Hello,

We hire out labelling and filling machines to food packers. For their feed axes we need a sealed two-phase stepper motor with a built-in encoder. The machines move every few weeks, get knocked about in vans and are hosed down after each shift. We would take 5,000 motors a year, at a mid-range price.

The motor must make 1.8 degree steps, hold at least 2.2 N m without a time limit at 50 °C, and run to 1,000 rpm at light load. The shaft must bear 75 N sideways at its tip and 15 N along its axis, and stand a proof torque of 4.2 N m. Nothing hangs on the axis when the power is off. The encoder needs 500 lines a turn and an index.

It bolts to our aluminium plates, which are at least 250 x 250 x 6 mm. They have sharp-edged NEMA 23 bores for a 38.1 mm pilot, and M4 screws on a 47.14 mm square. We need a 60 mm flange and a plain 8 mm shaft, 20.6 mm long from the flange face. Motors stand 70 mm apart. There is 125 mm of room behind the plate, and a guard 50 mm above the shaft's axis, which we can cut for cable plugs. Please stay under 1.8 kg, since one person changes them overhead.

Ambient is -20 to 50 °C. We need IP65 everywhere except at the shaft's exit, which faces the dry side of the machine.

Our 5 m cable sets end in A-coded M12 sockets, one with 5 poles for power and one with 8 for signals, with 0.25 mm² signal cores. The drives stay in our cabinet: 48 V, up to 4 A a phase, with 5 V within 5% for the encoder and differential inputs.

You build small motors. You told us that your winding nozzle is 1.5 mm wide and that your moulders keep filled plastics at 0.9 mm or thicker, so please design within that.

Regards

---

The brief fixes the front of this motor and leaves the inside to me. Three demands pull against each other: 2.2 N m held for hours at 50 °C, 125 mm of length, and a closed body that has to lose its heat through the flange.

**Getting the torque into 125 mm**

I choose a hybrid stepper: 50 rotor teeth and two phases give 200 steps a turn, or 1.8 degrees. The stator has eight poles with six teeth each. Poles stand 45 degrees apart, which is 6.25 tooth pitches, so neighbouring poles are a quarter pitch out of step, as two phases need.

The rotor is 35 mm across and 60 mm long. It has two magnet rings, each between two toothed cups 13 mm long. The simpler choice is one magnet between two 26 mm cups. But a 32 by 12.2 mm ring has 687 mm² of face. Feeding a 13 mm cup with 1,430 mm² of rim, that is a ratio of 0.48; a 26 mm cup would get half of that. A single short stack would save about 30 mm, but also halve the torque to about 1.3 N m.

Each pole gets 27 turns of 0.7 mm wire. At 3.6 A that is 97 ampere-turns, for which I estimate 2.9 N m. I take off a tenth for warm magnets and scatter, and rate the motor at 2.6 N m. This has to be tested.

The air gap is 0.08 mm: a bore of 35.16 mm round a 35 mm rotor. That is why both bells carry turned spigots of 35.15 mm that enter the honed stator bore, and why each bearing seat is cut in the same chucking as its spigot. The rotor is ground on its own shaft. With every limit at its worst, hot, and with the shaft under its rated load, I estimate that the rotor lies 0.075 mm off centre. The 0.005 mm left is less than an estimate can promise, so clearance isn't shown: it has to be confirmed on measured parts before release, or the limits of seats and spigots tightened.

**Winding through a 1.8 mm slot**

Ready-wound bobbins can't slide on to the poles, since the shoes are 12.9 mm wide and the poles 6.2 mm. So the wire is laid by needle through the slot mouths. At the bore a mouth measures 2 x 17.58 x sin 3° = 1.84 mm, which leaves the 1.5 mm nozzle 0.17 mm a side. The fifth layer of each coil stops short of the inner rows, so that a lane over 2 mm wide stays open between neighbours.

Two like mouldings of glass-filled nylon, pushed in from both ends, line the slots with sleeves 0.9 mm thick. Their guards and rims start at 1.03 mm, because 1 mm would taper to 0.87 mm, and the moulders need 0.9. Their end plates carry posts for terminal pins. These are 2.74 mm thick, since 2.4 mm would leave only 0.74 mm round the pins. The extra thickness lies outward, or the posts would overhang the slots and lock the mould's cores. The winding clears them by 0.4 mm and the bells by 0.29 mm. A ring-shaped link board is soldered on the 16 rear pins and joins the coils into two phases, which saves hand wiring.

**Heat**

Four coils of 4.37 m make a phase: 4 x 4.37 x 0.01724 / 0.385 = 0.78 ohm. Two phases at 3.6 A lose 2 x 3.6² x 0.78 = 20 W cold and about 27 W hot. At 50 °C I allow 3.4 A, which loses about 24 W and should bring the case to about 82 °C on the customer's plate. The encoder's read head bears 85 °C. A bare hand doesn't bear 82 °C, so the customer's guard has to cover the motor's sides too, with mesh that lets air through, and stay on until it has cooled. The heat run has to be made with that guard in place and neighbours at work on the same plate, since only 3 °C are in hand. My 82 °C counts one motor on the plate. A neighbour that holds too puts another 24 W into it, which would take more than those 3 °C, so a larger plate or a read head for more heat has to be settled first. Torque is then at least 2.6 x 3.4 / 3.6 = 2.46 N m.

**Shaft and bearings**

The shaft is stainless 303. It resists splashes, and being non-magnetic it doesn't short the magnets that it passes through. It runs in two sealed 608 bearings, 74 mm apart. The tip load acts 27.1 mm ahead of the front one, so that one carries 75 x 101.1 / 74 = 102 N, against a rating of about 3.3 kN. The front bearing sits between a shoulder and a circlip. The rear one slides, and a wave washer presses it forward with 30 N, twice the thrust load.

The weakest section is the 7.6 mm relief behind the front journal. There 4.2 N m gives 16 x 4,200 / (π x 7.6³) = 49 MPa in shear, and the side load bends it with about 45 MPa. In the rotor, a tab in each of the 104 sheets runs in a keyway and carries about 7 N at proof torque. The tie screws lie 31.2 mm off the axis and share 135 N.

**Connectors, encoder and water**

Receptacles on the rear face would bring the length to 112.5 + 14.8 = 127 mm, too long. So they stand upright on the rear bell, with their tops 44.6 mm above the axis. Their seats reach 21 mm to each side, while the corner recesses for the mounting screws begin at 19.8 mm. The two upper recesses therefore end in shoulders, 83.5 mm behind the flange face. That costs straight access: the upper screws need a key worked from the side.

The rear bell and connector chamber are one casting. A separate connector box would add a seam to seal.

The encoder is reflective. A fork-type head can't be used, because the disc goes on along the shaft after its board and could not enter the fork. It has to follow bell and board, since it is 16 mm across and their holes only 8 and 7.2 mm. Two dowels set the board, and a shim sets the disc's height. A nylon hood keeps the leads off the disc. From a low 4.75 V supply, 5 m of cable takes 0.15 x 2 x 5 x 0.0175 / 0.25 = 0.11 V, which leaves 4.64 V for chips that need 4.5 V.

O-rings close the cover and both receptacles, with 1 mm cord in 0.75 mm glands at the ports. Sealant closes both ends of the stack, and bonded washers seal the four M3 tie screws, whose threads are blind. Vacuum impregnation and paint seal the joints between the sheets.

**Making and closing it**

At 5,000 a year, dies pay. Both bells and the cover are die-cast in A380. The bells are machined where they locate, seal or take screws; the cover is used as cast. Their draft makes the rear 60.6 mm wide, which the 70 mm spacing allows. The 130 stator sheets and 104 rotor sheets are stamped from 0.5 mm electrical steel and lock together by pegs. Bearings, magnets, receptacles, seals, plugs and screws are bought.

The stator is stacked, wound, soldered, impregnated and honed. The rotor is bonded on its shaft, ground and magnetised. Receptacles go into the empty rear bell, followed by shim, washer and stator. The front bell and rotor then go in together, guided between centres, and the tie screws close the motor. Encoder board, disc, hood and plugs follow from the rear, then the cover. The leads lie in loops, so that their contacts can be loaded into the plugs outside the chamber. For service, four screws open the cover and give access to the encoder, though the paint over the seam has to be cut and renewed.

**Check against the brief**

- Steps of 1.8 degrees; 500 lines and index: met.
- 2.2 N m at 50 °C: 2.46 N m by estimate for one motor on its plate, to be tested with a heat run; not shown with neighbours holding too. A motor hanging free in still air lasts only at about 2.9 A, at 40 °C.
- 1,000 rpm: to be tested. With cold magnets the back-voltage is about 2.9 / (1.41 x 3.6) x 105 = 60 V, above the 48 V supply, so little torque may be left. The motor can still run at light load, since its current can lead the voltage: I estimate 3 mH a phase, which is 2 x π x 833 x 0.003 = 16 ohm at this speed, so 12 / 16 = 0.75 A makes up the missing 12 V. If the test shows too little torque, the coils need fewer turns of thicker wire, at up to 4 A. Fewer turns alone would cost holding torque: 24 would leave 2.46 x 24 / 27 = 2.19 N m.
- 75 N and 15 N: met by shaft and bearings. Even tripled for the neck's sharp corners, the bending is 135 MPa, against a fatigue limit of about 240 MPa. The air gap under load is to be tested.
- Proof torque of 4.2 N m: met. With the bending, the shaft's neck sees √(45² + 3 x 49²) = 96 MPa, and 303 yields at about 200 MPa.
- Flange, pilot, holes and shaft: met, at 60, 38.1, 47.14 and 8 x 20.6 mm. M4 cap screws fit without washers. The pilot's root is relieved for sharp bores.
- Length 125 mm: met, 112.5 mm. Spacing 70 mm: met, 60.6 mm wide. Guard at 50 mm: met, 44.6 mm.
- 1.8 kg: met. I budget 1.48 kg, and the pieces add up to nearer 1.6 kg.
- IP65 except at the shaft: to be tested, the stack's sides above all. At the shaft's exit only the bearing's own seals keep water out.
- -20 to 50 °C: to be tested.
- M12 cables and cabinet drives: the poles and coding match. 3.6 A is within the connector's 4 A, but the 3.4 A allowed at 50 °C isn't yet shown on a case at 82 °C: its maker's derating curve decides whether the current or the receptacle must change.
- Nozzle: met. Moulded walls of 0.9 mm: met. The slot sleeves have 0.9 mm, the insulators' guards and rims taper to 1.03 - 2 x 4.8 x tan 0.75° = 0.90 mm, and (2.74 - 0.8) / 2 - 0.06 = 0.91 mm remains round the terminal pins.
- 5,000 a year: the tooling suits it. Mid-range price: not costed.

One trade-off remains. There is no brake, so without current only a small detent torque holds the shaft.

Still open, and not yet in the model that follows:

- A mesh guard round the hot case: missed. Its openings and its distance from the case have to be worked out and agreed with the customer: this holds up the release.
- A guard for the receptacles: missed. They stand about 14 mm proud with none of their own, which matters in a van. It has to be drawn, and the motor then tested for knocks.

design.py (build123d, millimetres) builds the pieces and their assembly, and ends with product, the parts list, where each made piece names the folder of its shop programs. Its other words: bodies: what moves as one, the first standing still; joins: how the copies of a body hold; joints: a tree, each at 0 in the pose drawn; flexible: thin and springy; cables: drawn only; order: each copy with the way it comes from, and how far; show: about six seconds of the product at work; stands: false if it is held, hung or bolted down; mounted: what a wall, door or bench holds; in_place: wound, tied or threaded where it sits; yearly: how many are made in a year; spec: the ratings, loads, sizes and flows of such a product; drives: what moves each axis; tools: tool points with their payload; tolerances: datums, sizes and fits that matter, by piece. Part 1 of 2:

FILE: design.py
"""Sealed two-phase hybrid stepper motor: 60 mm flange, 1.8 degree steps, 500-line encoder, two M12 receptacles.

Pieces are drawn in the motor's frame: z runs along the shaft toward the rear, y points up to the receptacles.
"""
import math

from build123d import *


# Body section
FRAME = 60
RECESS = 19.8  # from the axis to the walls of the corner recesses
LOBE_R = 3.3
ROOT_R = 3.5  # leaves 3.8 round each mounting hole, for an M4 cap screw (ISO 4762) without a washer
OUTER_DRAFT = 0.55
CORE_DRAFT, CAST_R = 2.5, 1

# Mounting face to NEMA 23
FLANGE_T = 7.5
FLANGE_R = 2.5
MOUNT_SQUARE = 47.14
MOUNT_D = 5
PILOT_D = 38.1
PILOT_H = 1.6
DISH_D = 22
DISH_DEEP = 0.5
DISH_SLOT_W, DISH_SLOT_DEEP, DISH_SLOT_TO, DISH_SLOT_TURN = 2, 1, 9.6, 130
EXIT_D = 12
PILOT_NECK_W, PILOT_NECK_DEEP = 0.5, 0.2  # lets the flange seat on a sharp-edged bore
EDGE = 0.3
FILM_T = 0.15

# Tie screws, M3, in a pinwheel
TIE_AT = (-16.5, 26.5)
TIE_D, TIE_CORE, TIE_L, TIE_THREAD = 3, 2.5, 80, 12
TIE_HOLE_D = 3.3
TIE_TURNS = (-15, -10, -20, -15)
NOTCH_W = 7
NOTCH_DEEP = 4
SCREW_SEAL = (3.1, 6.4, 1.3)  # bore, outside, thickness
TAPPED, DRILLED = 7, 9.5  # blind threads

# Both bells
FRONT_L = 12
REAR_L = 32.5
COIL_ROOM_AT, COIL_ROOM_R = 27.8, 6  # an octagon, whose corners clear the terminal posts
HUB_R = 18
HUB_INNER_R = 15.7
SPIGOT_H = 1.5
SPIGOT_PLAY = 0.01
SPIGOT_RELIEF = 0.5  # the spigot's root lies below the joint face, clear of the stator's sharp bore
FRONT_ROOM_DEEP = 6.8
FRONT_BOSS_Z = 12.6
HUB_POCKETS, HUB_POCKET_R, HUB_POCKET_W, HUB_POCKET_ARC, HUB_POCKET_DEEP = 6, 14.3, 2.2, 42, 7.5

# Bearings, 608-2RS with radial clearance MC5 (JIS B 1520), which the press fit on the journals leaves open
BEARING_BORE, BEARING_D, BEARING_W = 8, 22, 7
INNER_RING_D, SHIELD_D = 12.5, 17.3
RACE_W, RACE_DEEP = 3, 0.5
FRONT_BEARING_Z = 3
BEARING_SEAT_D = 22.01  # the front ring lies between a shoulder and a circlip and locates the rotor; the rear one slides
CLIP_GROOVE_D, CLIP_GROOVE_W = 23, 1.1  # DIN 472
CLIP_T, CLIP_BACK, CLIP_LUG, CLIP_GAP, CLIP_HOLE_D = 1, 2.5, 4.2, 5.1, 2
RELIEF_D, RELIEF_DEEP = 18.5, 0.5
WAVE_OD, WAVE_ID, WAVE_T, WAVE_HIGH = 21.6, 17.8, 0.3, 1.2
WAVE_FREE = 2.06  # its height unloaded; fitted, it presses with 30 N
SHIM = (16, 21.9, 0.5)  # its thickness is picked to suit the stack's length

# Stator
SHEET = 0.5
STATOR_SHEETS = 130
POLES, POLE_TEETH = 8, 6
BORE_D = 35.16  # leaves an air gap of 0.08
POLE_W = 6.2
SHOE_ROOT, SHOE_TIP_R, SHOE_ANGLE = 19.4, 19.35, 19.5
SLOT_BACK, SLOT_CORNER, SLOT_R = 26.6, 27.03, 1.3
TOOTH_GAP, STATOR_GAP_DEEP = 1.35, 0.8
DIMPLE_D, DIMPLE_H, DIMPLE_GRIP = 2, 0.25, 0.02  # half-sheared pegs lock sheet to sheet

# Insulators and winding
SLEEVE_T, SLEEVE_PLAY, SLEEVE_DRAFT = 0.9, 0.05, 0.5  # each insulator carries eight sleeves, which line its half of the slots
SLEEVE_GAP = 0.8  # between the two insulators' sleeves; the wire stands 1.2 off the iron there
MOUTH_W, MOUTH_DRAFT = 2.2, 3  # the needle's way into each sleeve
PLATE_AT, PLATE_R, PLATE_BORE_R = 27.35, 6, 18.8  # the end plate, as thick as the sleeves, covers the stack's end under the winding
CAP_W, CAP_H, CAP_R = 7.8, 1.3, 0.3
WALL_T, WALL_H, WALL_DRAFT = 1.03, 5.7, 0.75  # tapers to 0.9
GUARD_R, GUARD_ARC = 19.5, 32
RIM_AT, RIM_R = 25.75, 10
TERMINAL_AT, TERMINAL_SPAN, POST_D = 27.47, 3, 2.74  # a post with two terminal pins stands behind each slot
TERMINAL_D, TERMINAL_L, TERMINAL_IN = 0.8, 8, 3
KNURL_D, KNURL_L, KNURL_RIBS = 0.89, 2, 6  # ribs on each pin's foot cut into its post
WIRE_D, ENAMEL, WIRE_BEND_R = 0.7, 0.015, 1  # grade 1 enamel
WIRE_PITCH, LAYER_PITCH, FIRST_ROW = 0.74, 0.74, 20.55
# Layer by layer, the row that each stroke of the needle lays, counted from the shoe; two strokes make one of the 27 turns.
# The last layer stops short of the inner rows, so that neighbouring coils leave a lane over 2 wide for the 1.5 nozzle
STROKES = [(6, 6, 5, 5, 4, 4, 3, 3, 2, 2, 1, 1, 0, 0),
           (0, 1, 1, 2, 2, 3, 3, 4, 4, 5, 5, 6),
           (5, 5, 4, 4, 3, 3, 2, 2, 1, 1, 0, 0),
           (0, 1, 1, 2, 2, 3, 3, 4, 4, 5, 5),
           (5, 4, 4, 3, 3)]
START_ASIDE = 3 * LAYER_PITCH  # the start lead runs so far along the rim before it rises, clear of the later layers
WRAP_H, WRAP_ANGLE = 6.2, 180  # each end of a coil is hooked round its terminal pin and soldered

# Link board with its Molex Nano-Fit header
BOARD_T = 1.6
LINK_H = 8.4  # keeps the header's pins 2.6 off the winding
LINK_INNER_R, LINK_EDGE, LINK_R, TERMINAL_HOLE_D = 18.9, 27, 6, 1.1
POWER_AT, POWER_PINS, POWER_PITCH, POWER_HOLE_D = 20.8, 4, 2.5, 1.2
POWER_PEG_AT, POWER_PEG_D = 1.34, 1.3
POWER_HEADER, POWER_MATED, POWER_PIN = (3.5, 11, 9.9), 15.6, 0.8
LATCH_GUARD_OUT, LATCH_GUARD_W = 4.6, 5.2  # from the row of pins
HEADER_WALL, HEADER_FLOOR, PIN_OUT = 0.55, 1.6, 3
CONTACT_T, CONTACT_IN, CRIMP_L = 0.25, 0.6, 1.5
LATCH_W, LATCH_T, LATCH_DOWN, BARB = 3.6, 0.6, 3, 0.5

# Rotor
ROTOR_D, ROTOR_TEETH, ROTOR_GAP_DEEP = 35, 50, 0.9
ROTOR_BORE_D, ROTOR_DIMPLE_AT = 12.03, 12
KEY_W, KEY_AT = 2.98, 5.2  # a tab in the bore clocks each sheet in the shaft's keyway
CUP_SHEETS = 26
MAGNET_D, MAGNET_T, SPACER_T, GLUED_BORE_D = 32, 3, 2, 12.2

# Shaft
SHAFT_D, SHAFT_OUT = 8, 20.6
SHAFT_CHAMFER = 0.4
CENTRE_D, CENTRE_PILOT_D, CENTRE_DEEP = 2.8, 1.5, 2.5
JOURNAL_D, NOSE_PLAY = 8.006, 0.01
ROTOR_SEAT_D, SHOULDER_D, COLLAR_D, COLLAR_L = 12, 11.6, 13.5, 2
KEYWAY_W, KEYWAY_AT = 3, 5
STUB_D, STUB_PLAY = 6.35, 0.01
STUB_CENTRE_D, STUB_TAPPED, STUB_DRILLED = 3.2, 5, 6.5  # a centre hole tapped M2.5
NECK_W, NECK_DEEP = 1, 0.2  # reliefs at the shoulders

# Rear bell: z from its joint face
SHOULDER_Z = 6.5
REAR_ROOM_DEEP, REAR_WALL = 11.9, 1.8
BOSS_D, BOSS_Z, STUB_HOLE_D = 6, 16.2, 8
BOSS_TAPPED, BOSS_DRILLED = 5, 6.5
CHAMBER_HALF, CHAMBER_TOP, CHAMBER_DRAFT = 26.8, 24.5, 1.5
WINDOW = [(18.4, -6.4), (23.5, -6.4), (26.1, -3.4), (26.1, 3.4), (23.5, 6.4), (18.4, 6.4)]  # passes the motor header with its latch guard
EARTH_AT, EARTH_TURN = (19.5, -11.5), 217
RECEPTACLE_X, RECEPTACLE_Z = 11.75, 20
SEAT_Y, SEAT_D = 29.8, 18.6
GLAND_D, GLAND_DEEP = 14.5, 0.75  # room for the O-ring; the receptacle's collar covers it and bears all round
PORT_D, PORT_PITCH = 12, 1
LABEL_SIZE, LABEL_AT, LABEL_R = (11, 24), (1.5, 15.5), 0.8

# Rear cover
COVER_T, COVER_R, COVER_DRAFT = 3, 1.5, 2
LIP_H, LIP_W, LIP_PLAY, LIP_DRAFT = 1.5, 1.7, 0.25, 8
COVER_RING_CORD, COVER_GROOVE_W, COVER_GROOVE_DEEP = 1.5, 2, 1.15
COVER_SCREWS_AT = [(side * x, y) for side in (1, -1) for x, y in ((26.2, 26.2), (16, -26.2))]
COVER_SCREW_L, COVER_HOLE_D, COVER_HEAD_D, COVER_SINK = 8, 2.8, 5.6, 0.1

# Encoder
ENCODER_W, ENCODER_FOOT, ENCODER_R, ENCODER_TOP_R = 32, 17.8, 2, 15
ENCODER_TURN = -90  # puts the header below its receptacle, so that no lead crosses the disc
ENCODER_HOLES, ENCODER_HOLE_D, ENCODER_BORE_D = 26, 2.7, 7.2  # the screws lie outside the disc
DOWEL_D, DOWEL_L, DOWEL_IN, DOWEL_BESIDE = 2, 6, 4.4, 4.6  # two dowels set the read head to the shaft
DOWEL_FIT, DOWEL_SEAT_D, DOWEL_LIMITS = "P7", 1.99, [-0.006, 0.004]  # their holes in the bell, which grip the m6 dowels
DOWEL_CORE, DOWEL_DRILLED, DOWEL_HOLE_D, DOWEL_SLOT_L = 1.8, 5.2, 2.05, 2.6
SMALL_SCREW_D, SMALL_CORE, SMALL_SCREW_L, ENCODER_SCREW_L = 2.5, 2.05, 5, 8
TRACK_R, DISC_D, DISC_T, DISC_LIFT, DISC_PLAY = 6.75, 16, 0.5, 1.9, 0.04  # 299 lines an inch, 0.9 above the read head
HUB_D, HUB_L, HUB_PILOT_D, HUB_NECK_D, HUB_FLANGE_T = 13, 5.2, 8, 10, 2.5
HUB_BORE_L, HUB_HOLE_D = 4, 2.8  # a screw draws the bore's floor on to the shaft's end
DISC_SHIM = (3, 6, 0.5)  # its thickness is picked to set the disc's lift
HOOD_R, HOOD_WALL, HOOD_LIFT, HOOD_H = 10.1, 1.2, 1.4, 10.4  # keeps the leads off the disc
HOOD_EAR_W, HOOD_HOLE_D, HOOD_DRAFT = 5.6, 2.9, 1.5
SIGNAL_AT, SIGNAL_PINS, SIGNAL_PITCH, SIGNAL_HOLE_D = -13.8, 8, 2, 0.75  # on the hole pattern of JST PH
SIGNAL_HEADER, SIGNAL_MATED, SIGNAL_PIN = (4.5, 17.9, 6), 8.5, 0.5
TAG_T, TAG_EYE_AT = 0.3, 8.75

# Receptacles, M12 x 1 male to IEC 61076-2-101, A-coded: z from the seat
HEX_AF, HEX_D, HEX_FOOT_D, HEX_LIFT, HEX_TOP = 16, 17.8, 16.5, 1.2, 4.2
M12_D, M12_ROOT_D, M12_TOP, M12_COLLAR_D, M12_BORE_D = 11.8, 10.8, 13.7, 13, 9.6
M12_TURNS = 8
INSERT_TOP, INSERT_RIM_D, SOCKET_D, SOCKET_DEEP = 14.8, 10.9, 8.3, 9
PORT_L, CUP_END = 6, 9.5
INSERT_FOOT_D, INSERT_FOOT_T, INSERT_FOOT = 10.6, 0.6, 6.8
PORT_RING = (12, 1)
MOTOR_PIN_R, MOTOR_PIN_ANGLES = 2.5, (225, 315, 45, 135)  # from pin 1 on; the key, at 270, lies between pins 1 and 2
ENCODER_PIN_R, ENCODER_PIN_ANGLES = 2.75, (225, 315, 0, 45, 90, 135, 180)  # the last pin of each is in the middle
MOTOR_PIN_D, ENCODER_PIN_D = 1, 0.8
HEX_TURN = {"motor": 20, "encoder": 0}

# Stations along the shaft, from the flange face
STACK_L = STATOR_SHEETS * SHEET
SLEEVE_L = (STACK_L - SLEEVE_GAP) / 2
REAR_Z = FRONT_L + STACK_L
COVER_Z = REAR_Z + REAR_L
CUP_L = CUP_SHEETS * SHEET
ROTOR_L = 4 * CUP_L + 2 * MAGNET_T + SPACER_T
ROTOR_Z = FRONT_L + (STACK_L - ROTOR_L) / 2
CUP_Z = [ROTOR_Z + k * CUP_L + between for k, between in enumerate((0, MAGNET_T, MAGNET_T + SPACER_T, 2 * MAGNET_T + SPACER_T))]
TOOTH_PITCH = 360 / ROTOR_TEETH
TOOTH_LEAD = TOOTH_PITCH / 4  # from the tab to the nearest tooth, so that a cup turned over stands half a tooth on
CUP_OVER = [False, True, True, False]  # north, south, south, north
SEAT_DEEP = BEARING_W + WAVE_HIGH + SHIM[2]
FLOOR_Z = REAR_ROOM_DEEP + REAR_WALL
LINK_Z = REAR_Z + LINK_H
ENCODER_Z = REAR_Z + BOSS_Z
DISC_Z = ENCODER_Z + BOARD_T + DISC_LIFT
STUB_Z = REAR_Z + BEARING_W + 0.5
SHAFT_END = DISC_Z + HUB_BORE_L - DISC_SHIM[2]
SPIGOT_D = BORE_D - SPIGOT_PLAY
REAR_HALF = FRAME / 2 + REAR_L * math.tan(math.radians(OUTER_DRAFT))  # the rear bell starts flush with the stack and widens by its draft
AXIS_H = round(REAR_HALF, 2)
POLE_PITCH = 360 / POLES
UP = (Align.CENTER, Align.CENTER, Align.MIN)
DOWN = (Align.CENTER, Align.CENTER, Align.MAX)


def turned(point, degrees):
    """The point turned about the axis; what follows x and y is kept."""
    c, s = math.cos(math.radians(degrees)), math.sin(math.radians(degrees))
    return (point[0] * c - point[1] * s, point[0] * s + point[1] * c, *point[2:])


def lean(length, degrees):
    return length * math.tan(math.radians(degrees))


def mirrored(corners):
    """The corners of a right half, followed by those of its left half."""
    return corners + [(-x, y, r) for x, y, r in reversed(corners)]


def outline(corners):
    """A sketch through corners (x, y, radius)."""
    with BuildSketch() as sketch:
        Polygon(*[c[:2] for c in corners], align=None)
        for radius in sorted({c[2] for c in corners} - {0}):
            fillet([v for v in sketch.vertices() if any(r == radius and math.hypot(v.X - x, v.Y - y) < 1e-4 for x, y, r in corners)], radius)
    return sketch.sketch


def section(corners):
    """A half section for a revolve about z, through corners (r, z, radius)."""
    return Plane.XZ * outline(corners)


TIES_AT = [turned(TIE_AT, 90 * k) for k in range(4)]
STATOR_DIMPLES_AT = [(-x, y) for x, y in TIES_AT]
ROTOR_DIMPLES_AT = [turned((ROTOR_DIMPLE_AT, 0), 90 * k) for k in range(4)]
ROTOR_GAP_ANGLES = [TOOTH_LEAD + (k + 0.5) * TOOTH_PITCH for k in range(ROTOR_TEETH)]
COIL_ENDS_AT = [turned((TERMINAL_AT, -side * TERMINAL_SPAN / 2), side * POLE_PITCH / 2) for side in (1, -1)]  # start and finish of the coil on +x
TERMINALS_AT = [turned(p, pole * POLE_PITCH) for pole in range(POLES) for p in COIL_ENDS_AT]
POWER_PINS_AT = [(POWER_AT, (k - (POWER_PINS - 1) / 2) * POWER_PITCH) for k in range(POWER_PINS)]
SIGNAL_PINS_AT = [((k - (SIGNAL_PINS - 1) / 2) * SIGNAL_PITCH, SIGNAL_AT) for k in range(SIGNAL_PINS)]
ENCODER_SCREWS_AT = [(ENCODER_HOLES / 2, 0), (-ENCODER_HOLES / 2, 0)]
ENCODER_BOSSES_AT = [turned(p, ENCODER_TURN) for p in ENCODER_SCREWS_AT]
ENCODER_DOWELS_AT = [(x, DOWEL_BESIDE) for x, _ in ENCODER_SCREWS_AT]
DOWELS_AT = [turned(p, ENCODER_TURN) for p in ENCODER_DOWELS_AT]
SIGNAL_WAYS_AT = [turned(p, ENCODER_TURN) for p in SIGNAL_PINS_AT]
MOTOR_PINS = [turned((MOTOR_PIN_R, 0), angle) for angle in MOTOR_PIN_ANGLES] + [(0, 0)]
ENCODER_PINS = [turned((ENCODER_PIN_R, 0), angle) for angle in ENCODER_PIN_ANGLES] + [(0, 0)]


def body_corners(half=FRAME / 2):
    """The square with its four recessed corners."""
    wall = RECESS + half - FRAME / 2
    return [turned(c, 90 * k) for k in range(4) for c in ((half, wall, LOBE_R), (wall, wall, ROOT_R), (wall, half, LOBE_R))]


def housing_corners(half, lobe_r, root_r):
    """The rear end: recessed below, square above."""
    wall = RECESS + half - FRAME / 2
    return mirrored([(wall, -half, lobe_r), (wall, -wall, root_r), (half, -wall, lobe_r), (half, half, lobe_r)])


def chamber(grow=0):
    """The mouth of the connector chamber, which passes inside the cover's screws."""
    corners = mirrored([(11, -CHAMBER_HALF, 3), (12.6, -23.4, 4), (CHAMBER_HALF, -12.7, 3), (CHAMBER_HALF, 19.5, 3), (21.8, CHAMBER_TOP, 3)])
    with BuildSketch() as mouth:
        add(outline(corners))
        if grow:
            offset(amount=grow)
    return mouth.sketch


def slot_corners():
    """One winding slot, from shoe tip to shoe tip, between the pole on +x and the next one."""
    half = math.radians(POLE_PITCH / 2)
    corner = (SLOT_CORNER - SLOT_BACK * math.cos(half)) / math.sin(half)
    flank = [(*turned((SHOE_TIP_R, 0), SHOE_ANGLE), 0), (SHOE_ROOT, POLE_W / 2, SLOT_R), (SLOT_BACK, POLE_W / 2, SLOT_R), (SLOT_BACK, corner, SLOT_R)]
    return flank + [turned((x, -y, r), POLE_PITCH) for x, y, r in reversed(flank)]


def slot_punch():
    """The slot with its opening into the bore."""
    mouth = [(*turned((BORE_D / 2 - 1, 0), angle), 0) for angle in (SHOE_ANGLE, POLE_PITCH - SHOE_ANGLE)]
    return [mouth[0], *slot_corners(), mouth[1]]


def stator_gap_angles():
    return [pole * POLE_PITCH + (k - (POLE_TEETH - 2) / 2) * TOOTH_PITCH for pole in range(POLES) for k in range(POLE_TEETH - 1)]


def octagon(apothem, radius):
    """A sketch with a side across each pole."""
    return outline([(*turned((apothem, lean(apothem, POLE_PITCH / 2)), k * POLE_PITCH), radius) for k in range(POLES)])


def coil_room(face, floor, stock):
    """The room for the coil ends round a bell's hub, from its joint face to its floor."""
    mouth, flare = face + math.copysign(stock, face - floor), lean(stock, CORE_DRAFT)
    with BuildPart() as room:
        extrude(Pos(0, 0, mouth) * octagon(COIL_ROOM_AT + flare, COIL_ROOM_R + flare), floor - mouth, taper=CORE_DRAFT)
        hub = [(0, mouth), (HUB_R - flare, mouth), (HUB_R + lean(abs(face - floor), CORE_DRAFT), floor), (0, floor)]
        revolve(section([(*p, 0) for p in hub]), Axis.Z, mode=Mode.SUBTRACT)
        fillet(room.edges().filter_by_position(Axis.Z, floor - 0.01, floor + 0.01), CAST_R)
    return room.part


def hub_pockets(z):
    """Cored pockets between a bearing boss and its spigot; the ribs between them tie the two together."""
    with BuildSketch(Plane.XY.offset(z)) as pockets:
        for k in range(HUB_POCKETS):
            SlotArc(Edge.make_circle(HUB_POCKET_R, start_angle=k * 360 / HUB_POCKETS, end_angle=k * 360 / HUB_POCKETS + HUB_POCKET_ARC), HUB_POCKET_W)
    return pockets.sketch


def front_bell_body(stock=0):
    """The front bell as the die forms it, with stock on the flange face and the joint face."""
    with BuildPart() as body:
        with BuildSketch(Plane.XY.offset(-stock)):
            RectangleRounded(FRAME + 2 * lean(stock, OUTER_DRAFT), FRAME + 2 * lean(stock, OUTER_DRAFT), FLANGE_R + lean(stock, OUTER_DRAFT))
        extrude(amount=FLANGE_T + stock, taper=OUTER_DRAFT)
        extrude(Pos(0, 0, FLANGE_T) * outline(body_corners(FRAME / 2 - lean(FLANGE_T, OUTER_DRAFT))), FRONT_L - FLANGE_T + stock, taper=OUTER_DRAFT)
        add(coil_room(FRONT_L, FRONT_L - FRONT_ROOM_DEEP, stock), mode=Mode.SUBTRACT)
        top = FRONT_L + SPIGOT_H + stock
        with Locations((0, 0, FRONT_L + stock)):  # spigot
            if stock:
                Cone(HUB_R - lean(stock, CORE_DRAFT), HUB_R - lean(stock + SPIGOT_H, CORE_DRAFT), SPIGOT_H, align=UP)
            else:
                Cylinder(SPIGOT_D / 2, SPIGOT_H, align=UP)
        with Locations((0, 0, FRONT_BOSS_Z)):
            Cone(HUB_INNER_R, HUB_INNER_R + lean(top - FRONT_BOSS_Z, CORE_DRAFT), top - FRONT_BOSS_Z, align=UP, mode=Mode.SUBTRACT)
        extrude(hub_pockets(FRONT_BOSS_Z), -HUB_POCKET_DEEP, taper=CORE_DRAFT, mode=Mode.SUBTRACT)
    return body.part


def make_front_bell():
    with BuildPart() as bell:
        add(front_bell_body())
        Cylinder(PILOT_D / 2, PILOT_H, align=DOWN)
        ends = bell.faces().filter_by(Plane.XY).sort_by(Axis.Z)
        chamfer([ends[0].outer_wire().edge(), ends[-1].outer_wire().edge()], EDGE)
        dish, relief = DISH_DEEP - PILOT_H, FRONT_BEARING_Z - RELIEF_DEEP
        bore = [(0, -PILOT_H), (DISH_D / 2, -PILOT_H), (DISH_D / 2 - EDGE, dish), (EXIT_D / 2 + EDGE, dish), (EXIT_D / 2, dish + EDGE), (EXIT_D / 2, relief),
                (RELIEF_D / 2, relief), (RELIEF_D / 2, FRONT_BEARING_Z), (BEARING_SEAT_D / 2, FRONT_BEARING_Z), (BEARING_SEAT_D / 2, FRONT_BOSS_Z - EDGE),
                (BEARING_SEAT_D / 2 + EDGE, FRONT_BOSS_Z), (0, FRONT_BOSS_Z)]
        revolve(section([(*p, 0) for p in bore]), Axis.Z, mode=Mode.SUBTRACT)
        with Locations((0, 0, FRONT_BEARING_Z + BEARING_W)):  # circlip groove
            Cylinder(CLIP_GROOVE_D / 2, CLIP_GROOVE_W, align=UP, mode=Mode.SUBTRACT)
        with Locations((0, 0, FRONT_L - SPIGOT_RELIEF)):  # reliefs at the roots of spigot and pilot
            add(ring(SPIGOT_D, 2 * (HUB_R + CAST_R), SPIGOT_RELIEF), mode=Mode.SUBTRACT)
        with Locations((0, 0, -PILOT_NECK_W)):
            add(ring(PILOT_D - 2 * PILOT_NECK_DEEP, FRAME, PILOT_NECK_W), mode=Mode.SUBTRACT)
        with BuildSketch(Plane.XY.offset(dish)), PolarLocations(DISH_SLOT_TO / 2, 1, DISH_SLOT_TURN):  # slot across the dish
            SlotCenterToCenter(DISH_SLOT_TO, DISH_SLOT_W)
        extrude(amount=DISH_SLOT_DEEP, mode=Mode.SUBTRACT)
        with BuildSketch():  # notches for the tie screws' heads
            with PolarLocations(0, 4), Locations((TIE_AT[0], TIE_AT[1] + NOTCH_W / 2)):
                SlotCenterToCenter(NOTCH_W, NOTCH_W, rotation=90)
        extrude(amount=NOTCH_DEEP, mode=Mode.SUBTRACT)
        with Locations(*TIES_AT):
            Hole(TIE_HOLE_D / 2)
        with Locations(Plane.XY.reverse()), GridLocations(MOUNT_SQUARE, MOUNT_SQUARE, 2, 2):
            CounterSinkHole(MOUNT_D / 2, MOUNT_D / 2 + EDGE, counter_sink_angle=90)
    return bell.part


def rear_bell_body(stock=0):
    """The rear bell as the die forms it, with stock on both end faces and on its bosses."""
    half_at = lambda z: FRAME / 2 + lean(z, OUTER_DRAFT)
    inside = lambda e: -stock + 0.01 < e.center().Z < REAR_L + stock - 0.01
    on_skin = lambda e: max(abs(e.center().X), abs(e.center().Y)) > half_at(e.center().Z) - 0.01
    with BuildPart() as body:
        extrude(Pos(0, 0, REAR_L + stock) * outline(housing_corners(half_at(REAR_L + stock), 0, 0)), -(REAR_L + 2 * stock), taper=OUTER_DRAFT)
        wall = RECESS + half_at(-stock) - FRAME / 2
        with BuildSketch(Plane.XY.offset(-stock)):  # the upper recesses end in shoulders
            with Locations((FRAME / 2, FRAME / 2), (-FRAME / 2, FRAME / 2)):
                Rectangle(FRAME - 2 * wall, FRAME - 2 * wall)
        extrude(amount=SHOULDER_Z + stock, taper=OUTER_DRAFT, mode=Mode.SUBTRACT)
        fillet([e for e in body.edges() if inside(e) and not on_skin(e)], ROOT_R)
        fillet([e for e in body.edges() if inside(e) and on_skin(e)], LOBE_R)

        add(coil_room(0, REAR_ROOM_DEEP, stock), mode=Mode.SUBTRACT)
        with Locations((0, 0, -stock)):  # spigot
            if stock:
                Cone(HUB_R - lean(stock + SPIGOT_H, CORE_DRAFT), HUB_R - lean(stock, CORE_DRAFT), SPIGOT_H, align=DOWN)
            else:
                Cylinder(SPIGOT_D / 2, SPIGOT_H, align=DOWN)
        Cone(HUB_INNER_R + lean(SPIGOT_H + stock, CORE_DRAFT), HUB_INNER_R, SPIGOT_H + stock, align=DOWN, mode=Mode.SUBTRACT)
        extrude(hub_pockets(0), HUB_POCKET_DEEP, taper=CORE_DRAFT, mode=Mode.SUBTRACT)

        extrude(Pos(0, 0, REAR_L + stock) * chamber(lean(stock, CHAMBER_DRAFT)), FLOOR_Z - REAR_L - stock, taper=CHAMBER_DRAFT, mode=Mode.SUBTRACT)
        fillet(body.edges().filter_by_position(Axis.Z, FLOOR_Z - 0.01, FLOOR_Z + 0.01).filter_by(Plane.XY), CAST_R)
        boss = BOSS_D - 2 * lean(stock, CORE_DRAFT)
        with BuildSketch(Plane.XY.offset(BOSS_Z + stock)):  # bosses for the encoder board and the earth tag
            with Locations(*[(x / 2, y) for x, y in DOWELS_AT]):
                SlotCenterToCenter(DOWEL_BESIDE, boss)
            with Locations(EARTH_AT):
                Circle(boss / 2)
        extrude(amount=FLOOR_Z - BOSS_Z - stock, taper=-CORE_DRAFT)
        fillet([e for e in body.edges().filter_by_position(Axis.Z, FLOOR_Z - 0.01, FLOOR_Z + 0.01) if math.hypot(e.center().X, e.center().Y) < HUB_R], CAST_R)
        extrude(Pos(0, 0, FLOOR_Z + CAST_R) * outline([(*p, 0.5) for p in WINDOW]), -REAR_WALL - 2 * CAST_R, taper=CHAMBER_DRAFT, mode=Mode.SUBTRACT)
    return body.part


def make_rear_bell():
    with BuildPart() as bell:
        add(rear_bell_body())
        chamfer(bell.faces().filter_by(Plane.XY).sort_by(Axis.Z)[0].outer_wire().edge(), EDGE)
        bore = [(0, 0), (BEARING_SEAT_D / 2 + EDGE, 0), (BEARING_SEAT_D / 2, EDGE), (BEARING_SEAT_D / 2, SEAT_DEEP), (STUB_HOLE_D / 2, SEAT_DEEP), (STUB_HOLE_D / 2, FLOOR_Z), (0, FLOOR_Z)]
        revolve(section([(*p, 0) for p in bore]), Axis.Z, mode=Mode.SUBTRACT)
        add(ring(SPIGOT_D, 2 * (HUB_R + CAST_R), SPIGOT_RELIEF), mode=Mode.SUBTRACT)  # relief at the spigot's root
        with Locations(*TIES_AT):  # blind threads, M3
            Cylinder(TIE_D / 2, TAPPED, align=UP, mode=Mode.SUBTRACT)
            Cylinder(TIE_CORE / 2, DRILLED, align=UP, mode=Mode.SUBTRACT)
        with Locations(*[(x, y, REAR_L) for x, y in COVER_SCREWS_AT]):  # blind threads, M2.5
            Cylinder(SMALL_SCREW_D / 2, TAPPED, align=DOWN, mode=Mode.SUBTRACT)
            Cylinder(SMALL_CORE / 2, DRILLED, align=DOWN, mode=Mode.SUBTRACT)
        with Locations(*[(x, y, BOSS_Z) for x, y in ENCODER_BOSSES_AT]):
            Cylinder(SMALL_SCREW_D / 2, BOSS_TAPPED, align=DOWN, mode=Mode.SUBTRACT)
            Cylinder(SMALL_CORE / 2, BOSS_DRILLED, align=DOWN, mode=Mode.SUBTRACT)
        with Locations(*[(x, y, BOSS_Z) for x, y in DOWELS_AT]):
            Cylinder(DOWEL_SEAT_D / 2, DOWEL_IN, align=DOWN, mode=Mode.SUBTRACT)
            Cylinder(DOWEL_CORE / 2, DOWEL_DRILLED, align=DOWN, mode=Mode.SUBTRACT)
        with Locations((*EARTH_AT, BOSS_Z)):
            Cylinder(SMALL_SCREW_D / 2, BOSS_Z - REAR_ROOM_DEEP, align=DOWN, mode=Mode.SUBTRACT)
        with Locations(*[Plane((side * RECEPTACLE_X, SEAT_Y, RECEPTACLE_Z), z_dir=(0, 1, 0)) for side in (1, -1)]):
            Cylinder(SEAT_D / 2, 1, align=UP, mode=Mode.SUBTRACT)
            Cylinder(GLAND_D / 2, GLAND_DEEP, align=DOWN, mode=Mode.SUBTRACT)
            Cylinder(PORT_D / 2, 10, align=DOWN, mode=Mode.SUBTRACT)  # M12 x 1
    return bell.part


def make_rear_cover():
    with BuildPart() as cover:
        extrude(outline(housing_corners(REAR_HALF, LOBE_R, ROOT_R)), COVER_T, taper=COVER_DRAFT)
        fillet(cover.faces().sort_by(Axis.Z)[-1].edges(), COVER_R)
        extrude(chamber(COVER_GROOVE_W - LIP_PLAY), COVER_GROOVE_DEEP, taper=COVER_DRAFT, mode=Mode.SUBTRACT)  # O-ring groove
        extrude(chamber(-LIP_PLAY), COVER_GROOVE_DEEP, taper=-COVER_DRAFT)
        extrude(chamber(-LIP_PLAY), -LIP_H, taper=LIP_DRAFT)  # the lip centres the cover in the chamber
        extrude(Pos(0, 0, -LIP_H) * chamber(-LIP_PLAY - LIP_W), LIP_H, taper=LIP_DRAFT, mode=Mode.SUBTRACT)
        with Locations(*[(x, y, COVER_T) for x, y in COVER_SCREWS_AT]):
            CounterSinkHole(COVER_HOLE_D / 2, COVER_HEAD_D / 2 + COVER_SINK, counter_sink_angle=90)
    return cover.part


def make_label():
    with BuildPart() as label:
        with BuildSketch():
            RectangleRounded(*LABEL_SIZE, LABEL_R)
        extrude(amount=FILM_T)
    return label.part


def interlock(places, last):
    """Pegs and pits of a sheet in a stack; the last sheet has holes for the pegs, so that the stack ends flat."""
    with BuildPart() as pits, Locations(*places):
        Cylinder(DIMPLE_D / 2, SHEET if last else DIMPLE_H, align=UP)
    with BuildPart() as pegs, Locations(*[(x, y, SHEET) for x, y in places]):
        Cylinder((DIMPLE_D + DIMPLE_GRIP) / 2, DIMPLE_H, align=UP)
    return pits.part, pegs.part


def make_stator_lamination(last=False):
    with BuildPart() as sheet:
        with BuildSketch():
            add(outline(body_corners()))
            Circle(BORE_D / 2, mode=Mode.SUBTRACT)
            with PolarLocations(0, POLES):
                add(outline(slot_punch()), mode=Mode.SUBTRACT)
            with Locations(*[Rot(0, 0, angle) * Pos(BORE_D / 2, 0) for angle in stator_gap_angles()]):
                SlotOverall(2 * STATOR_GAP_DEEP, TOOTH_GAP, mode=Mode.SUBTRACT)
            with Locations(*TIES_AT):
                Circle(TIE_HOLE_D / 2, mode=Mode.SUBTRACT)
        extrude(amount=SHEET)
        pits, pegs = interlock(STATOR_DIMPLES_AT, last)
        add(pits, mode=Mode.SUBTRACT)
        if not last:
            add(pegs)
    return sheet.part


def make_stator_end_lamination():
    return make_stator_lamination(last=True)


def make_rotor_lamination(last=False):
    with BuildPart() as sheet:
        with BuildSketch():
            Circle(ROTOR_D / 2)
            with PolarLocations(ROTOR_D / 2, ROTOR_TEETH, start_angle=ROTOR_GAP_ANGLES[0]):
                SlotOverall(2 * ROTOR_GAP_DEEP, TOOTH_GAP, mode=Mode.SUBTRACT)
            Circle(ROTOR_BORE_D / 2, mode=Mode.SUBTRACT)
            with Locations((KEY_AT, 0)):
                Rectangle(KEY_W, KEY_W, align=(Align.MIN, Align.CENTER))
        extrude(amount=SHEET)
        pits, pegs = interlock(ROTOR_DIMPLES_AT, last)
        add(pits, mode=Mode.SUBTRACT)
        if not last:
            add(pegs)
    return sheet.part


def make_rotor_end_lamination():
    return make_rotor_lamination(last=True)


def slot_prism(inset, top):
    """The slot's outline, moved in by so much at the stack's end, from that height down to a sleeve's tip, with its draft."""
    mouth = turned((SHOE_TIP_R, 0), POLE_PITCH / 2)
    with BuildPart() as prism:
        for z in (top, -SLEEVE_L):
            with BuildSketch(Plane.XY.offset(z)):
                Polygon(*[c[:2] for c in slot_corners()], align=None)
                offset(amount=lean(z, SLEEVE_DRAFT) - inset, kind=Kind.INTERSECTION)
        loft(ruled=True)
        fillet([e for e in prism.edges() if e.length > SLEEVE_L and math.dist(mouth, (e.center().X, e.center().Y)) > MOUTH_W], SLOT_R - inset)
    return prism.part


def sleeve_mouth():
    """The opening from the bore into one sleeve, which widens toward the tip."""
    high = SLEEVE_L + SLEEVE_T
    wide = MOUTH_W + 2 * lean(high, MOUTH_DRAFT)
    with BuildPart() as mouth:
        with BuildSketch(Plane.XY.offset(-SLEEVE_L)), PolarLocations(SHOE_TIP_R, 1, POLE_PITCH / 2):
            Rectangle(wide, wide)
        extrude(amount=high, taper=MOUTH_DRAFT)
    return mouth.part


def make_insulator():
    high = WALL_H - SLEEVE_T
    sleeve, window, mouth = slot_prism(SLEEVE_PLAY, 0), slot_prism(SLEEVE_PLAY + SLEEVE_T, SLEEVE_T), sleeve_mouth()
    with BuildPart() as insulator:
        extrude(octagon(PLATE_AT, PLATE_R), SLEEVE_T)  # end plate
        Hole(PLATE_BORE_R)
        with PolarLocations(0, POLES):  # slot sleeves
            add(sleeve)
            add(window, mode=Mode.SUBTRACT)
            add(mouth, mode=Mode.SUBTRACT)

        extrude(Pos(0, 0, SLEEVE_T) * octagon(RIM_AT + WALL_T, RIM_R + WALL_T), high, taper=WALL_DRAFT)  # outer rim
        extrude(Pos(0, 0, WALL_H) * octagon(RIM_AT + lean(high, WALL_DRAFT), RIM_R), -high, taper=WALL_DRAFT, mode=Mode.SUBTRACT)
        with BuildSketch(Plane.XY.offset(SLEEVE_T)):
            for k in range(POLES):  # guards keep the wire off the rotor
                SlotArc(Edge.make_circle(GUARD_R, start_angle=k * POLE_PITCH - GUARD_ARC / 2, end_angle=k * POLE_PITCH + GUARD_ARC / 2), WALL_T)
            with PolarLocations(TERMINAL_AT, POLES, start_angle=POLE_PITCH / 2):  # terminal posts
                SlotCenterToCenter(TERMINAL_SPAN, POST_D, rotation=90)
        extrude(amount=high, taper=WALL_DRAFT)
        with Locations(*[(x, y, WALL_H) for x, y in TERMINALS_AT]):
            Cylinder(TERMINAL_D / 2, TERMINAL_IN, align=DOWN, mode=Mode.SUBTRACT)

        cap = Plane.YZ.offset(GUARD_R - EDGE) * outline(mirrored([(CAP_W / 2, SLEEVE_T, 0), (CAP_W / 2, CAP_H, CAP_R)]))
        extrude([Rot(0, 0, k * POLE_PITCH) * cap.face() for k in range(POLES)], RIM_AT - GUARD_R + 2 * EDGE)  # the wire bends over these caps
    return insulator.part


def coil_corners():
    """The wire's corners (x, y, z, radius) round the pole on +x. The strokes run forward on its +y side and back on the other."""
    beside = lambda layer: POLE_W / 2 + SLEEVE_PLAY + SLEEVE_T + lean(SLEEVE_L, SLEEVE_DRAFT) + (layer + 0.5) * LAYER_PITCH
    beyond = lambda layer: CAP_H + (layer + 0.5) * LAYER_PITCH
    bend = lambda layer: WIRE_BEND_R + layer * LAYER_PITCH
    strokes = [(FIRST_ROW + row * WIRE_PITCH, layer) for layer, rows in enumerate(STROKES) for row in rows]
    corners = [(strokes[0][0], beside(0) + aside, STACK_L + high, WIRE_BEND_R) for aside, high in ((START_ASIDE, WRAP_H), (START_ASIDE, SLEEVE_T), (0, SLEEVE_T))]
    for k, ((x, layer), (next_x, next_layer)) in enumerate(zip(strokes, strokes[1:])):
        side, z = (-1, STACK_L + beyond(next_layer)) if k % 2 else (1, -beyond(next_layer))
        corners += [(x, side * beside(layer), z, bend(layer)), (next_x, -side * beside(next_layer), z, bend(next_layer))]
    finish, layer = strokes[-1]
    return corners + [(finish, -beside(layer), STACK_L + WRAP_H, WIRE_BEND_R)]


def hook(corner, pin, way):
    """Three points of the arc in which the wire, coming from that corner, goes round a terminal pin."""
    centre, radius = Vector(*pin, corner.Z), (TERMINAL_D + WIRE_D) / 2 + ENAMEL
    reach = corner - centre
    tangent = math.degrees(math.acos(radius / reach.length))
    return [centre + reach.normalized().rotate(Axis.Z, way * (tangent + k * WRAP_ANGLE / 2)) * radius for k in range(3)]


def coil_path():
    """The wire's straights and arcs, from the start's hook to the finish's."""
    corners = coil_corners()
    points = [Vector(c[:3]) for c in corners]
    start, finish = hook(points[0], COIL_ENDS_AT[0], -1), hook(points[-1], COIL_ENDS_AT[1], -1)
    here, path = start[0], [Edge.make_three_point_arc(*reversed(start))]
    for before, corner, after, (*_, radius) in zip([start[0], *points], points, [*points[1:], finish[0]], corners):
        inward, outward = (corner - before).normalized(), (after - corner).normalized()
        path += [Edge.make_line(here, corner - inward * radius), Edge.make_tangent_arc(corner - inward * radius, inward, corner + outward * radius)]
        here = corner + outward * radius
    return path + [Edge.make_line(here, finish[0]), Edge.make_three_point_arc(*finish)]


def make_coil():
    path = coil_path()
    with BuildPart() as coil:
        with BuildSketch(Plane(path[0] @ 0, z_dir=path[0] % 0)):
            Circle(WIRE_D / 2 + ENAMEL)
        sweep(path=Wire(path))
    return coil.part


def make_pin(d, length):
    with BuildPart() as pin:
        Cylinder(d / 2, length, align=UP)
        chamfer(pin.edges().filter_by(GeomType.CIRCLE), min(EDGE, d / 4))
    return pin.part


def make_terminal_pin():
    with BuildPart() as pin:
        add(make_pin(TERMINAL_D, TERMINAL_L))
        with BuildSketch(Plane.XY.offset((TERMINAL_IN - KNURL_L) / 2)):
            RegularPolygon(KNURL_D / 2, KNURL_RIBS)
        extrude(amount=KNURL_L)
    return pin.part


def make_link_board():
    with BuildPart() as board:
        extrude(octagon(LINK_EDGE, LINK_R), BOARD_T)
        Hole(LINK_INNER_R)
        with Locations(*TERMINALS_AT):
            Hole(TERMINAL_HOLE_D / 2)
        with Locations((POWER_AT + POWER_PEG_AT, 0)):
            Hole(POWER_PEG_D / 2)
        with Locations(*POWER_PINS_AT):
            Hole(POWER_HOLE_D / 2)
    return board.part


def encoder_board_corners():
    return mirrored([(ENCODER_W / 2, -ENCODER_FOOT, ENCODER_R), (ENCODER_W / 2, ENCODER_W / 2, ENCODER_TOP_R)])


def make_encoder_board():
    with BuildPart() as board:
        extrude(outline(encoder_board_corners()), BOARD_T)
        Hole(ENCODER_BORE_D / 2)
        with Locations(*ENCODER_SCREWS_AT):
            Hole(ENCODER_HOLE_D / 2)
        with Locations(*SIGNAL_PINS_AT):
            Hole(SIGNAL_HOLE_D / 2)
        with BuildSketch():  # a hole for one dowel and a slot for the other
            with Locations(ENCODER_DOWELS_AT[0]):
                Circle(DOWEL_HOLE_D / 2)
            with Locations(ENCODER_DOWELS_AT[1]):
                SlotOverall(DOWEL_SLOT_L, DOWEL_HOLE_D)
        extrude(amount=BOARD_T, mode=Mode.SUBTRACT)
    return board.part


def make_encoder_hood():
    """Stands on the encoder board by two feet; its skirt passes over the board's parts."""
    with BuildPart() as hood:
        with BuildSketch(Plane.XY.offset(HOOD_LIFT)):
            Circle(HOOD_R)
        extrude(amount=HOOD_H - HOOD_LIFT, taper=HOOD_DRAFT)
        fillet(hood.edges().sort_by(Axis.Z)[-1], CAST_R + HOOD_WALL)
        with BuildSketch(Plane.XY.offset(HOOD_LIFT)):  # ears
            SlotCenterToCenter(ENCODER_HOLES, HOOD_EAR_W)
        extrude(amount=HOOD_WALL, taper=HOOD_DRAFT)
        with BuildSketch(Plane.XY.offset(HOOD_LIFT)), Locations(*ENCODER_SCREWS_AT):  # feet
            Circle(HOOD_EAR_W / 2)
        extrude(amount=-HOOD_LIFT, taper=HOOD_DRAFT)
        mouth, roof = HOOD_R - HOOD_WALL, HOOD_H - HOOD_WALL
        revolve(section([(0, HOOD_LIFT, 0), (mouth, HOOD_LIFT, 0), (mouth - lean(roof - HOOD_LIFT, HOOD_DRAFT), roof, CAST_R), (0, roof, 0)]), Axis.Z, mode=Mode.SUBTRACT)
        with Locations(*ENCODER_SCREWS_AT):
            Hole(HOOD_HOLE_D / 2)
    return hood.part


def shaft_profile():
    """Corners (r, z) from the output end to the encoder's end."""
    nose, journal, seat, stub = (SHAFT_D - NOSE_PLAY) / 2, JOURNAL_D / 2, ROTOR_SEAT_D / 2, (STUB_D - STUB_PLAY) / 2
    shoulder, rotor_end = FRONT_BEARING_Z + BEARING_W, ROTOR_Z + ROTOR_L
    return [(nose - SHAFT_CHAMFER, -SHAFT_OUT), (nose, SHAFT_CHAMFER - SHAFT_OUT), (nose, FRONT_BEARING_Z - 1), (journal, FRONT_BEARING_Z - 0.5),
            (journal, shoulder - NECK_W), (journal - NECK_DEEP, shoulder - NECK_W), (journal - NECK_DEEP, shoulder),
            (SHOULDER_D / 2, shoulder), (SHOULDER_D / 2, ROTOR_Z - COLLAR_L), (COLLAR_D / 2, ROTOR_Z - COLLAR_L), (COLLAR_D / 2, ROTOR_Z),
            (seat - NECK_DEEP, ROTOR_Z), (seat - NECK_DEEP, ROTOR_Z + NECK_W), (seat, ROTOR_Z + NECK_W), (seat, rotor_end), (SHOULDER_D / 2, rotor_end + 1), (SHOULDER_D / 2, REAR_Z),
            (journal - NECK_DEEP, REAR_Z), (journal - NECK_DEEP, REAR_Z + NECK_W), (journal, REAR_Z + NECK_W), (journal, STUB_Z - SHAFT_CHAMFER), (journal - SHAFT_CHAMFER, STUB_Z),
            (stub, STUB_Z), (stub, SHAFT_END - SHAFT_CHAMFER), (stub - SHAFT_CHAMFER, SHAFT_END)]


def make_shaft():
    with BuildPart() as shaft:
        revolve(section([(*p, 0) for p in [(0, -SHAFT_OUT), *shaft_profile(), (0, SHAFT_END)]]), Axis.Z)
        with Locations(Plane((0, 0, -SHAFT_OUT), z_dir=(0, 0, -1))):  # centre holes
            CounterSinkHole(CENTRE_PILOT_D / 2, CENTRE_D / 2, CENTRE_DEEP, counter_sink_angle=60)
        with Locations((0, 0, SHAFT_END)):
            CounterSinkHole(SMALL_SCREW_D / 2, STUB_CENTRE_D / 2, STUB_TAPPED, counter_sink_angle=60)
            Cylinder(SMALL_CORE / 2, STUB_DRILLED, align=DOWN, mode=Mode.SUBTRACT)
        with Locations((KEYWAY_AT, 0, 0)):  # keyway, open at both ends
            Box(KEYWAY_W, KEYWAY_W, STUB_Z, align=(Align.MIN, Align.CENTER, Align.MIN), mode=Mode.SUBTRACT)
    return shaft.part


def ring(bore, outside, thickness):
    with BuildPart() as plain:
        Cylinder(outside / 2, thickness, align=UP)
        Hole(bore / 2)
    return plain.part


def make_magnet():
    return ring(GLUED_BORE_D, MAGNET_D, MAGNET_T)


def make_stack_spacer():
    return ring(GLUED_BORE_D, MAGNET_D, SPACER_T)

def make_disc_hub():
    with BuildPart() as hub:
        flange = DISC_T + HUB_FLANGE_T
        revolve(section([(*p, 0) for p in [
            (STUB_D / 2 + EDGE, 0), (HUB_PILOT_D / 2, 0), (HUB_PILOT_D / 2, DISC_T), (HUB_D / 2, DISC_T), (HUB_D / 2, flange), (HUB_NECK_D / 2, flange),
            (HUB_NECK_D / 2, HUB_L - EDGE), (HUB_NECK_D / 2 - EDGE, HUB_L), (HUB_HOLE_D / 2, HUB_L), (HUB_HOLE_D / 2, HUB_BORE_L),
            (STUB_D / 2, HUB_BORE_L), (STUB_D / 2, EDGE)]]), Axis.Z)
    return hub.part


def make_code_disc():
    return ring(HUB_PILOT_D + DISC_PLAY, DISC_D, DISC_T)


def make_inner_ring():
    with BuildPart() as inner:
        add(ring(BEARING_BORE, INNER_RING_D, BEARING_W))
        with Locations((0, 0, (BEARING_W - RACE_W) / 2)):  # raceway
            add(ring(INNER_RING_D - 2 * RACE_DEEP, BEARING_D, RACE_W), mode=Mode.SUBTRACT)
    return inner.part


def make_outer_ring():
    with BuildPart() as outer:
        add(ring(INNER_RING_D + 0.1, BEARING_D, BEARING_W))
        with Locations((0, 0, (BEARING_W - RACE_W + 0.1) / 2)):  # the row of balls
            add(ring(INNER_RING_D - 2 * RACE_DEEP + 0.1, BEARING_D, RACE_W - 0.1))
        with Locations((0, 0, 0), (0, 0, BEARING_W)):  # the seals lie below the faces
            Cylinder(SHIELD_D / 2, 0.6, mode=Mode.SUBTRACT)
    return outer.part


def make_circlip():
    """DIN 472, sprung into its groove."""
    outer = CLIP_GROOVE_D / 2
    reach, across = outer - CLIP_LUG + CLIP_HOLE_D, CLIP_GAP / 2 + CLIP_HOLE_D
    turn = math.asin(across / reach)
    with BuildPart() as clip:
        with BuildSketch() as flat:
            Circle(outer + CLIP_BACK)
            with Locations((0, -0.2 * CLIP_BACK)):  # it thins toward its lugs
                Circle(outer - 0.8 * CLIP_BACK, mode=Mode.SUBTRACT)
            with Locations(Rot(0, 0, math.degrees(turn))), Locations((-CLIP_GAP / 4, -outer)):
                Rectangle(2 * CLIP_HOLE_D + CLIP_GAP / 2, 2 * CLIP_LUG)
            mirror(about=Plane.YZ)
            Circle(outer, mode=Mode.INTERSECT)
            Rectangle(CLIP_GAP, 2 * outer, align=(Align.CENTER, Align.MAX), mode=Mode.SUBTRACT)
            fillet(flat.vertices(), 0.2 * CLIP_BACK)
            with Locations(*[(side * across, -reach * math.cos(turn)) for side in (-1, 1)]):
                Circle(CLIP_HOLE_D / 2, mode=Mode.SUBTRACT)
        extrude(amount=CLIP_T)
    return clip.part


def make_wave_washer():
    wave = (WAVE_HIGH - WAVE_T) / 2
    rim = lambda d: Edge.make_spline([(*turned((d / 2, 0), a), wave + wave * math.cos(math.radians(3 * a))) for a in range(0, 360, 10)], periodic=True)
    with BuildPart() as washer:
        extrude(Face.make_surface_from_curves(rim(WAVE_ID), rim(WAVE_OD)), amount=WAVE_T, dir=(0, 0, 1))
    return washer.part


def make_o_ring(bore, cord):
    with BuildPart() as o_ring:
        Torus((bore + cord) / 2, cord / 2)
    return o_ring.part


def make_cover_o_ring():
    path = chamber(COVER_GROOVE_W / 2 - LIP_PLAY).face().outer_wire()
    with BuildPart() as o_ring:
        with BuildSketch(Plane(path @ 0, z_dir=path % 0)):
            Circle(COVER_RING_CORD / 2)
        sweep(path=path)
    return o_ring.part


def shank(d, length):
    with BuildPart() as plain:
        Cylinder(d / 2, length, align=DOWN)
        chamfer(plain.edges().sort_by(Axis.Z)[0], 0.1 * d)
    return plain.part


def make_tie_screw():
    """M3, with the head and cross recess of ISO 7045."""
    with BuildPart() as screw:
        add(shank(TIE_D, TIE_L))
        Cylinder(2.8, 2.4, align=UP)
        fillet(screw.edges().sort_by(Axis.Z)[-1], 1.1)
        with BuildSketch(Plane.XY.offset(2.4)):
            Rectangle(3.2, 0.9)
            Rectangle(0.9, 3.2)
            Rectangle(1.5, 1.5)
        with BuildSketch(Plane.XY.offset(0.6)):
            Rectangle(1.4, 0.5)
            Rectangle(0.5, 1.4)
            Rectangle(0.7, 0.7)
        loft(ruled=True, mode=Mode.SUBTRACT)
    return screw.part


def make_cover_screw():
    """ISO 10642 M2.5."""
    with BuildPart() as screw:
        add(shank(SMALL_SCREW_D, COVER_SCREW_L))
        Cone(SMALL_SCREW_D / 2, COVER_HEAD_D / 2, (COVER_HEAD_D - SMALL_SCREW_D) / 2, align=DOWN)
        with BuildSketch():
            RegularPolygon(0.75, 6, major_radius=False)
        extrude(amount=-1.1, mode=Mode.SUBTRACT)
    return screw.part


def make_small_screw(length):
    """ISO 7380 M2.5."""
    with BuildPart() as screw:
        add(shank(SMALL_SCREW_D, length))
        revolve(section([(0, 0, 0), (2.35, 0, 0), (2.35, 0.3, 0), (1.7, 1.4, 1.2), (0, 1.4, 0)]), Axis.Z)
        with BuildSketch(Plane.XY.offset(1.4)):
            RegularPolygon(0.75, 6, major_radius=False)
        extrude(amount=-0.85, mode=Mode.SUBTRACT)
    return screw.part


def make_earth_tag():
    with BuildPart() as tag:
        with BuildSketch():
            Circle(2.4)
            with Locations((TAG_EYE_AT / 2, 0)):
                SlotCenterToCenter(TAG_EYE_AT, 2.5)
            Circle(1.35, mode=Mode.SUBTRACT)
            with Locations((TAG_EYE_AT, 0)):
                Circle(0.6, mode=Mode.SUBTRACT)
        extrude(amount=TAG_T)
    return tag.part


def header_pin(size, pin):
    """A square pin with a barb that holds it in the header's floor."""
    with BuildPart() as post:
        with Locations((0, 0, -PIN_OUT)):
            Box(pin, pin, PIN_OUT + size[2] - 1, align=UP)
        with Locations((0, 0, HEADER_FLOOR / 2)):
            Box(pin + CONTACT_T, pin, HEADER_FLOOR / 3)
    return post.part


def header(size, pins, pitch, pin):
    """The shroud round a row of pins along y; the ramp on +x keys the plug and holds its latch."""
    across, along, high = size
    post = header_pin(size, pin)
    with BuildPart() as body:
        Box(across, along, high, align=UP)
        with Locations((0, 0, HEADER_FLOOR)):
            Box(across - 2 * HEADER_WALL, along - 2 * HEADER_WALL, high, align=UP, mode=Mode.SUBTRACT)
        with GridLocations(0, pitch, 1, pins):
            add(post, mode=Mode.SUBTRACT)
        ramp = section([(across / 2, high - LATCH_DOWN, 0), (across / 2 + BARB, high - LATCH_DOWN, 0), (across / 2, high - 0.5, 0)])
        extrude(ramp, LATCH_W / 2, both=True)
    return body.part


def make_motor_header():
    across, _, high = POWER_HEADER
    beside, out = (Align.MIN, Align.CENTER, Align.MIN), LATCH_GUARD_OUT - across / 2
    with BuildPart() as body:
        with Locations((across / 2, 0, 0)):  # guard round the plug's latch
            Box(out, LATCH_GUARD_W, high, align=beside)
            Box(out - HEADER_WALL, LATCH_GUARD_W - 2 * HEADER_WALL, high, align=beside, mode=Mode.SUBTRACT)
        add(header(POWER_HEADER, POWER_PINS, POWER_PITCH, POWER_PIN))
    return body.part


def plug_contact(size, mated, pin):
    """A box contact that slides over a header's pin, with a crimp barrel for its lead."""
    mouth = HEADER_FLOOR + CONTACT_IN
    with BuildPart() as contact, Locations((0, 0, mouth)):
        Box(pin + 2 * CONTACT_T, pin + 2 * CONTACT_T, mated - mouth - CRIMP_L, align=UP)
        Box(pin, pin, mated - mouth, align=UP)
        Box(pin, pin, size[2] - mouth - 0.8, align=UP, mode=Mode.SUBTRACT)
    return contact.part


def plug(size, mated, pins, pitch, pin):
    """The crimp housing that goes into that header, with its latch."""
    across, along, high = size
    arm, hook = across / 2 + BARB + 0.1, high - LATCH_DOWN - 0.05
    contact = plug_contact(size, mated, pin)
    with BuildPart() as body:
        with Locations((0, 0, high)):
            Box(across, along, mated - high, align=UP)
            Box(across - 2 * HEADER_WALL - 0.1, along - 2 * HEADER_WALL - 0.1, high - HEADER_FLOOR - 0.1, align=DOWN)
        with GridLocations(0, pitch, 1, pins):
            Box(pin, pin, mated, align=UP, mode=Mode.SUBTRACT)
            add(contact, mode=Mode.SUBTRACT)
        latch = [(across / 2, mated), (across / 2, mated - 0.8), (arm, mated - 0.8), (arm, hook), (across / 2 + 0.1, hook), (arm, hook - 1.2), (arm + LATCH_T, hook - 1.2), (arm + LATCH_T, mated)]
        extrude(section([(*p, 0) for p in latch]), LATCH_W / 2, both=True)
    return body.part


def make_receptacle_base():
    with BuildPart() as base:
        with BuildSketch(Plane.XY.offset(HEX_LIFT)):
            RegularPolygon(HEX_AF / 2, 6, major_radius=False)
        extrude(amount=HEX_TOP - HEX_LIFT)
        face, bevel = HEX_AF / 2 - 0.1, lean((HEX_D - HEX_AF) / 2, 30)
        revolve(section([(*p, 0) for p in [(0, 0), (HEX_D / 2, 0), (HEX_D / 2, HEX_TOP - bevel), (face, HEX_TOP), (0, HEX_TOP)]]), Axis.Z, mode=Mode.INTERSECT)
        Cone(HEX_FOOT_D / 2, face, HEX_LIFT, align=UP)  # the collar closes the gland
        Cylinder(PORT_D / 2, PORT_L, align=DOWN)
        Hole(M12_BORE_D / 2)
        with Locations((0, 0, HEX_LIFT)):
            Cylinder(M12_D / 2, HEX_TOP, align=UP, mode=Mode.SUBTRACT)
    return base.part


def make_receptacle_sleeve():
    first = M12_TOP - 0.8 - M12_TURNS
    crests = [p for k in range(M12_TURNS) for p in ((M12_ROOT_D / 2, first + k + 0.1), (M12_D / 2, first + k + 0.4), (M12_D / 2, first + k + 0.6), (M12_ROOT_D / 2, first + k + 0.9))]
    with BuildPart() as sleeve:
        revolve(section([(*p, 0) for p in [
            (M12_BORE_D / 2, HEX_LIFT), (M12_D / 2, HEX_LIFT), (M12_D / 2, HEX_TOP), (M12_COLLAR_D / 2, HEX_TOP), (M12_COLLAR_D / 2, HEX_TOP + 0.1), (M12_ROOT_D / 2, HEX_TOP + 0.4),
            *crests, (INSERT_RIM_D / 2 + 0.2, M12_TOP - 0.6), (INSERT_RIM_D / 2 + 0.2, M12_TOP - 0.2), (INSERT_RIM_D / 2, M12_TOP), (M12_BORE_D / 2, M12_TOP)]]), Axis.Z)
    return sleeve.part


def make_receptacle_insert(pins, pin_d):
    with BuildPart() as insert:
        with Locations((0, 0, INSERT_TOP)):
            Cylinder(INSERT_RIM_D / 2, INSERT_TOP - M12_TOP, align=DOWN)
            fillet(insert.edges().sort_by(Axis.Z)[-1], EDGE)
            Cylinder(M12_BORE_D / 2, INSERT_TOP + INSERT_FOOT, align=DOWN)
            Cylinder(SOCKET_D / 2, SOCKET_DEEP, align=DOWN, mode=Mode.SUBTRACT)
        with Locations((0, 0, -INSERT_FOOT)):
            Cylinder(INSERT_FOOT_D / 2, INSERT_FOOT_T, align=UP)
        with Locations((0, -SOCKET_D / 2, INSERT_TOP - SOCKET_DEEP)):  # coding key
            Cylinder(0.6, SOCKET_DEEP - 0.5, align=UP)
        with Locations(*pins):
            Hole(pin_d / 2)
    return insert.part


def make_receptacle_pins(pins, pin_d):
    with BuildPart() as contacts:
        with Locations(*[(x, y, -CUP_END) for x, y in pins]):
            Cylinder(pin_d / 2, CUP_END + INSERT_TOP - 3, align=UP)
        with Locations(*[(x, y, INSERT_TOP - SOCKET_DEEP) for x, y in pins]):  # collars
            Cylinder(pin_d / 2 + 0.2, 0.4, align=UP)
        with Locations(*[(x, y, -INSERT_FOOT) for x, y in pins]):  # solder cups
            Cylinder(pin_d / 2 + 0.25, CUP_END - INSERT_FOOT, align=DOWN)
    return contacts.part


def world(x, y, z):
    """A point of the motor's frame, where it lies in the product."""
    return [round(-x, 2), round(z, 2), round(y + AXIS_H, 2)]


def heading(x, y, z):
    return [-x, z, y]
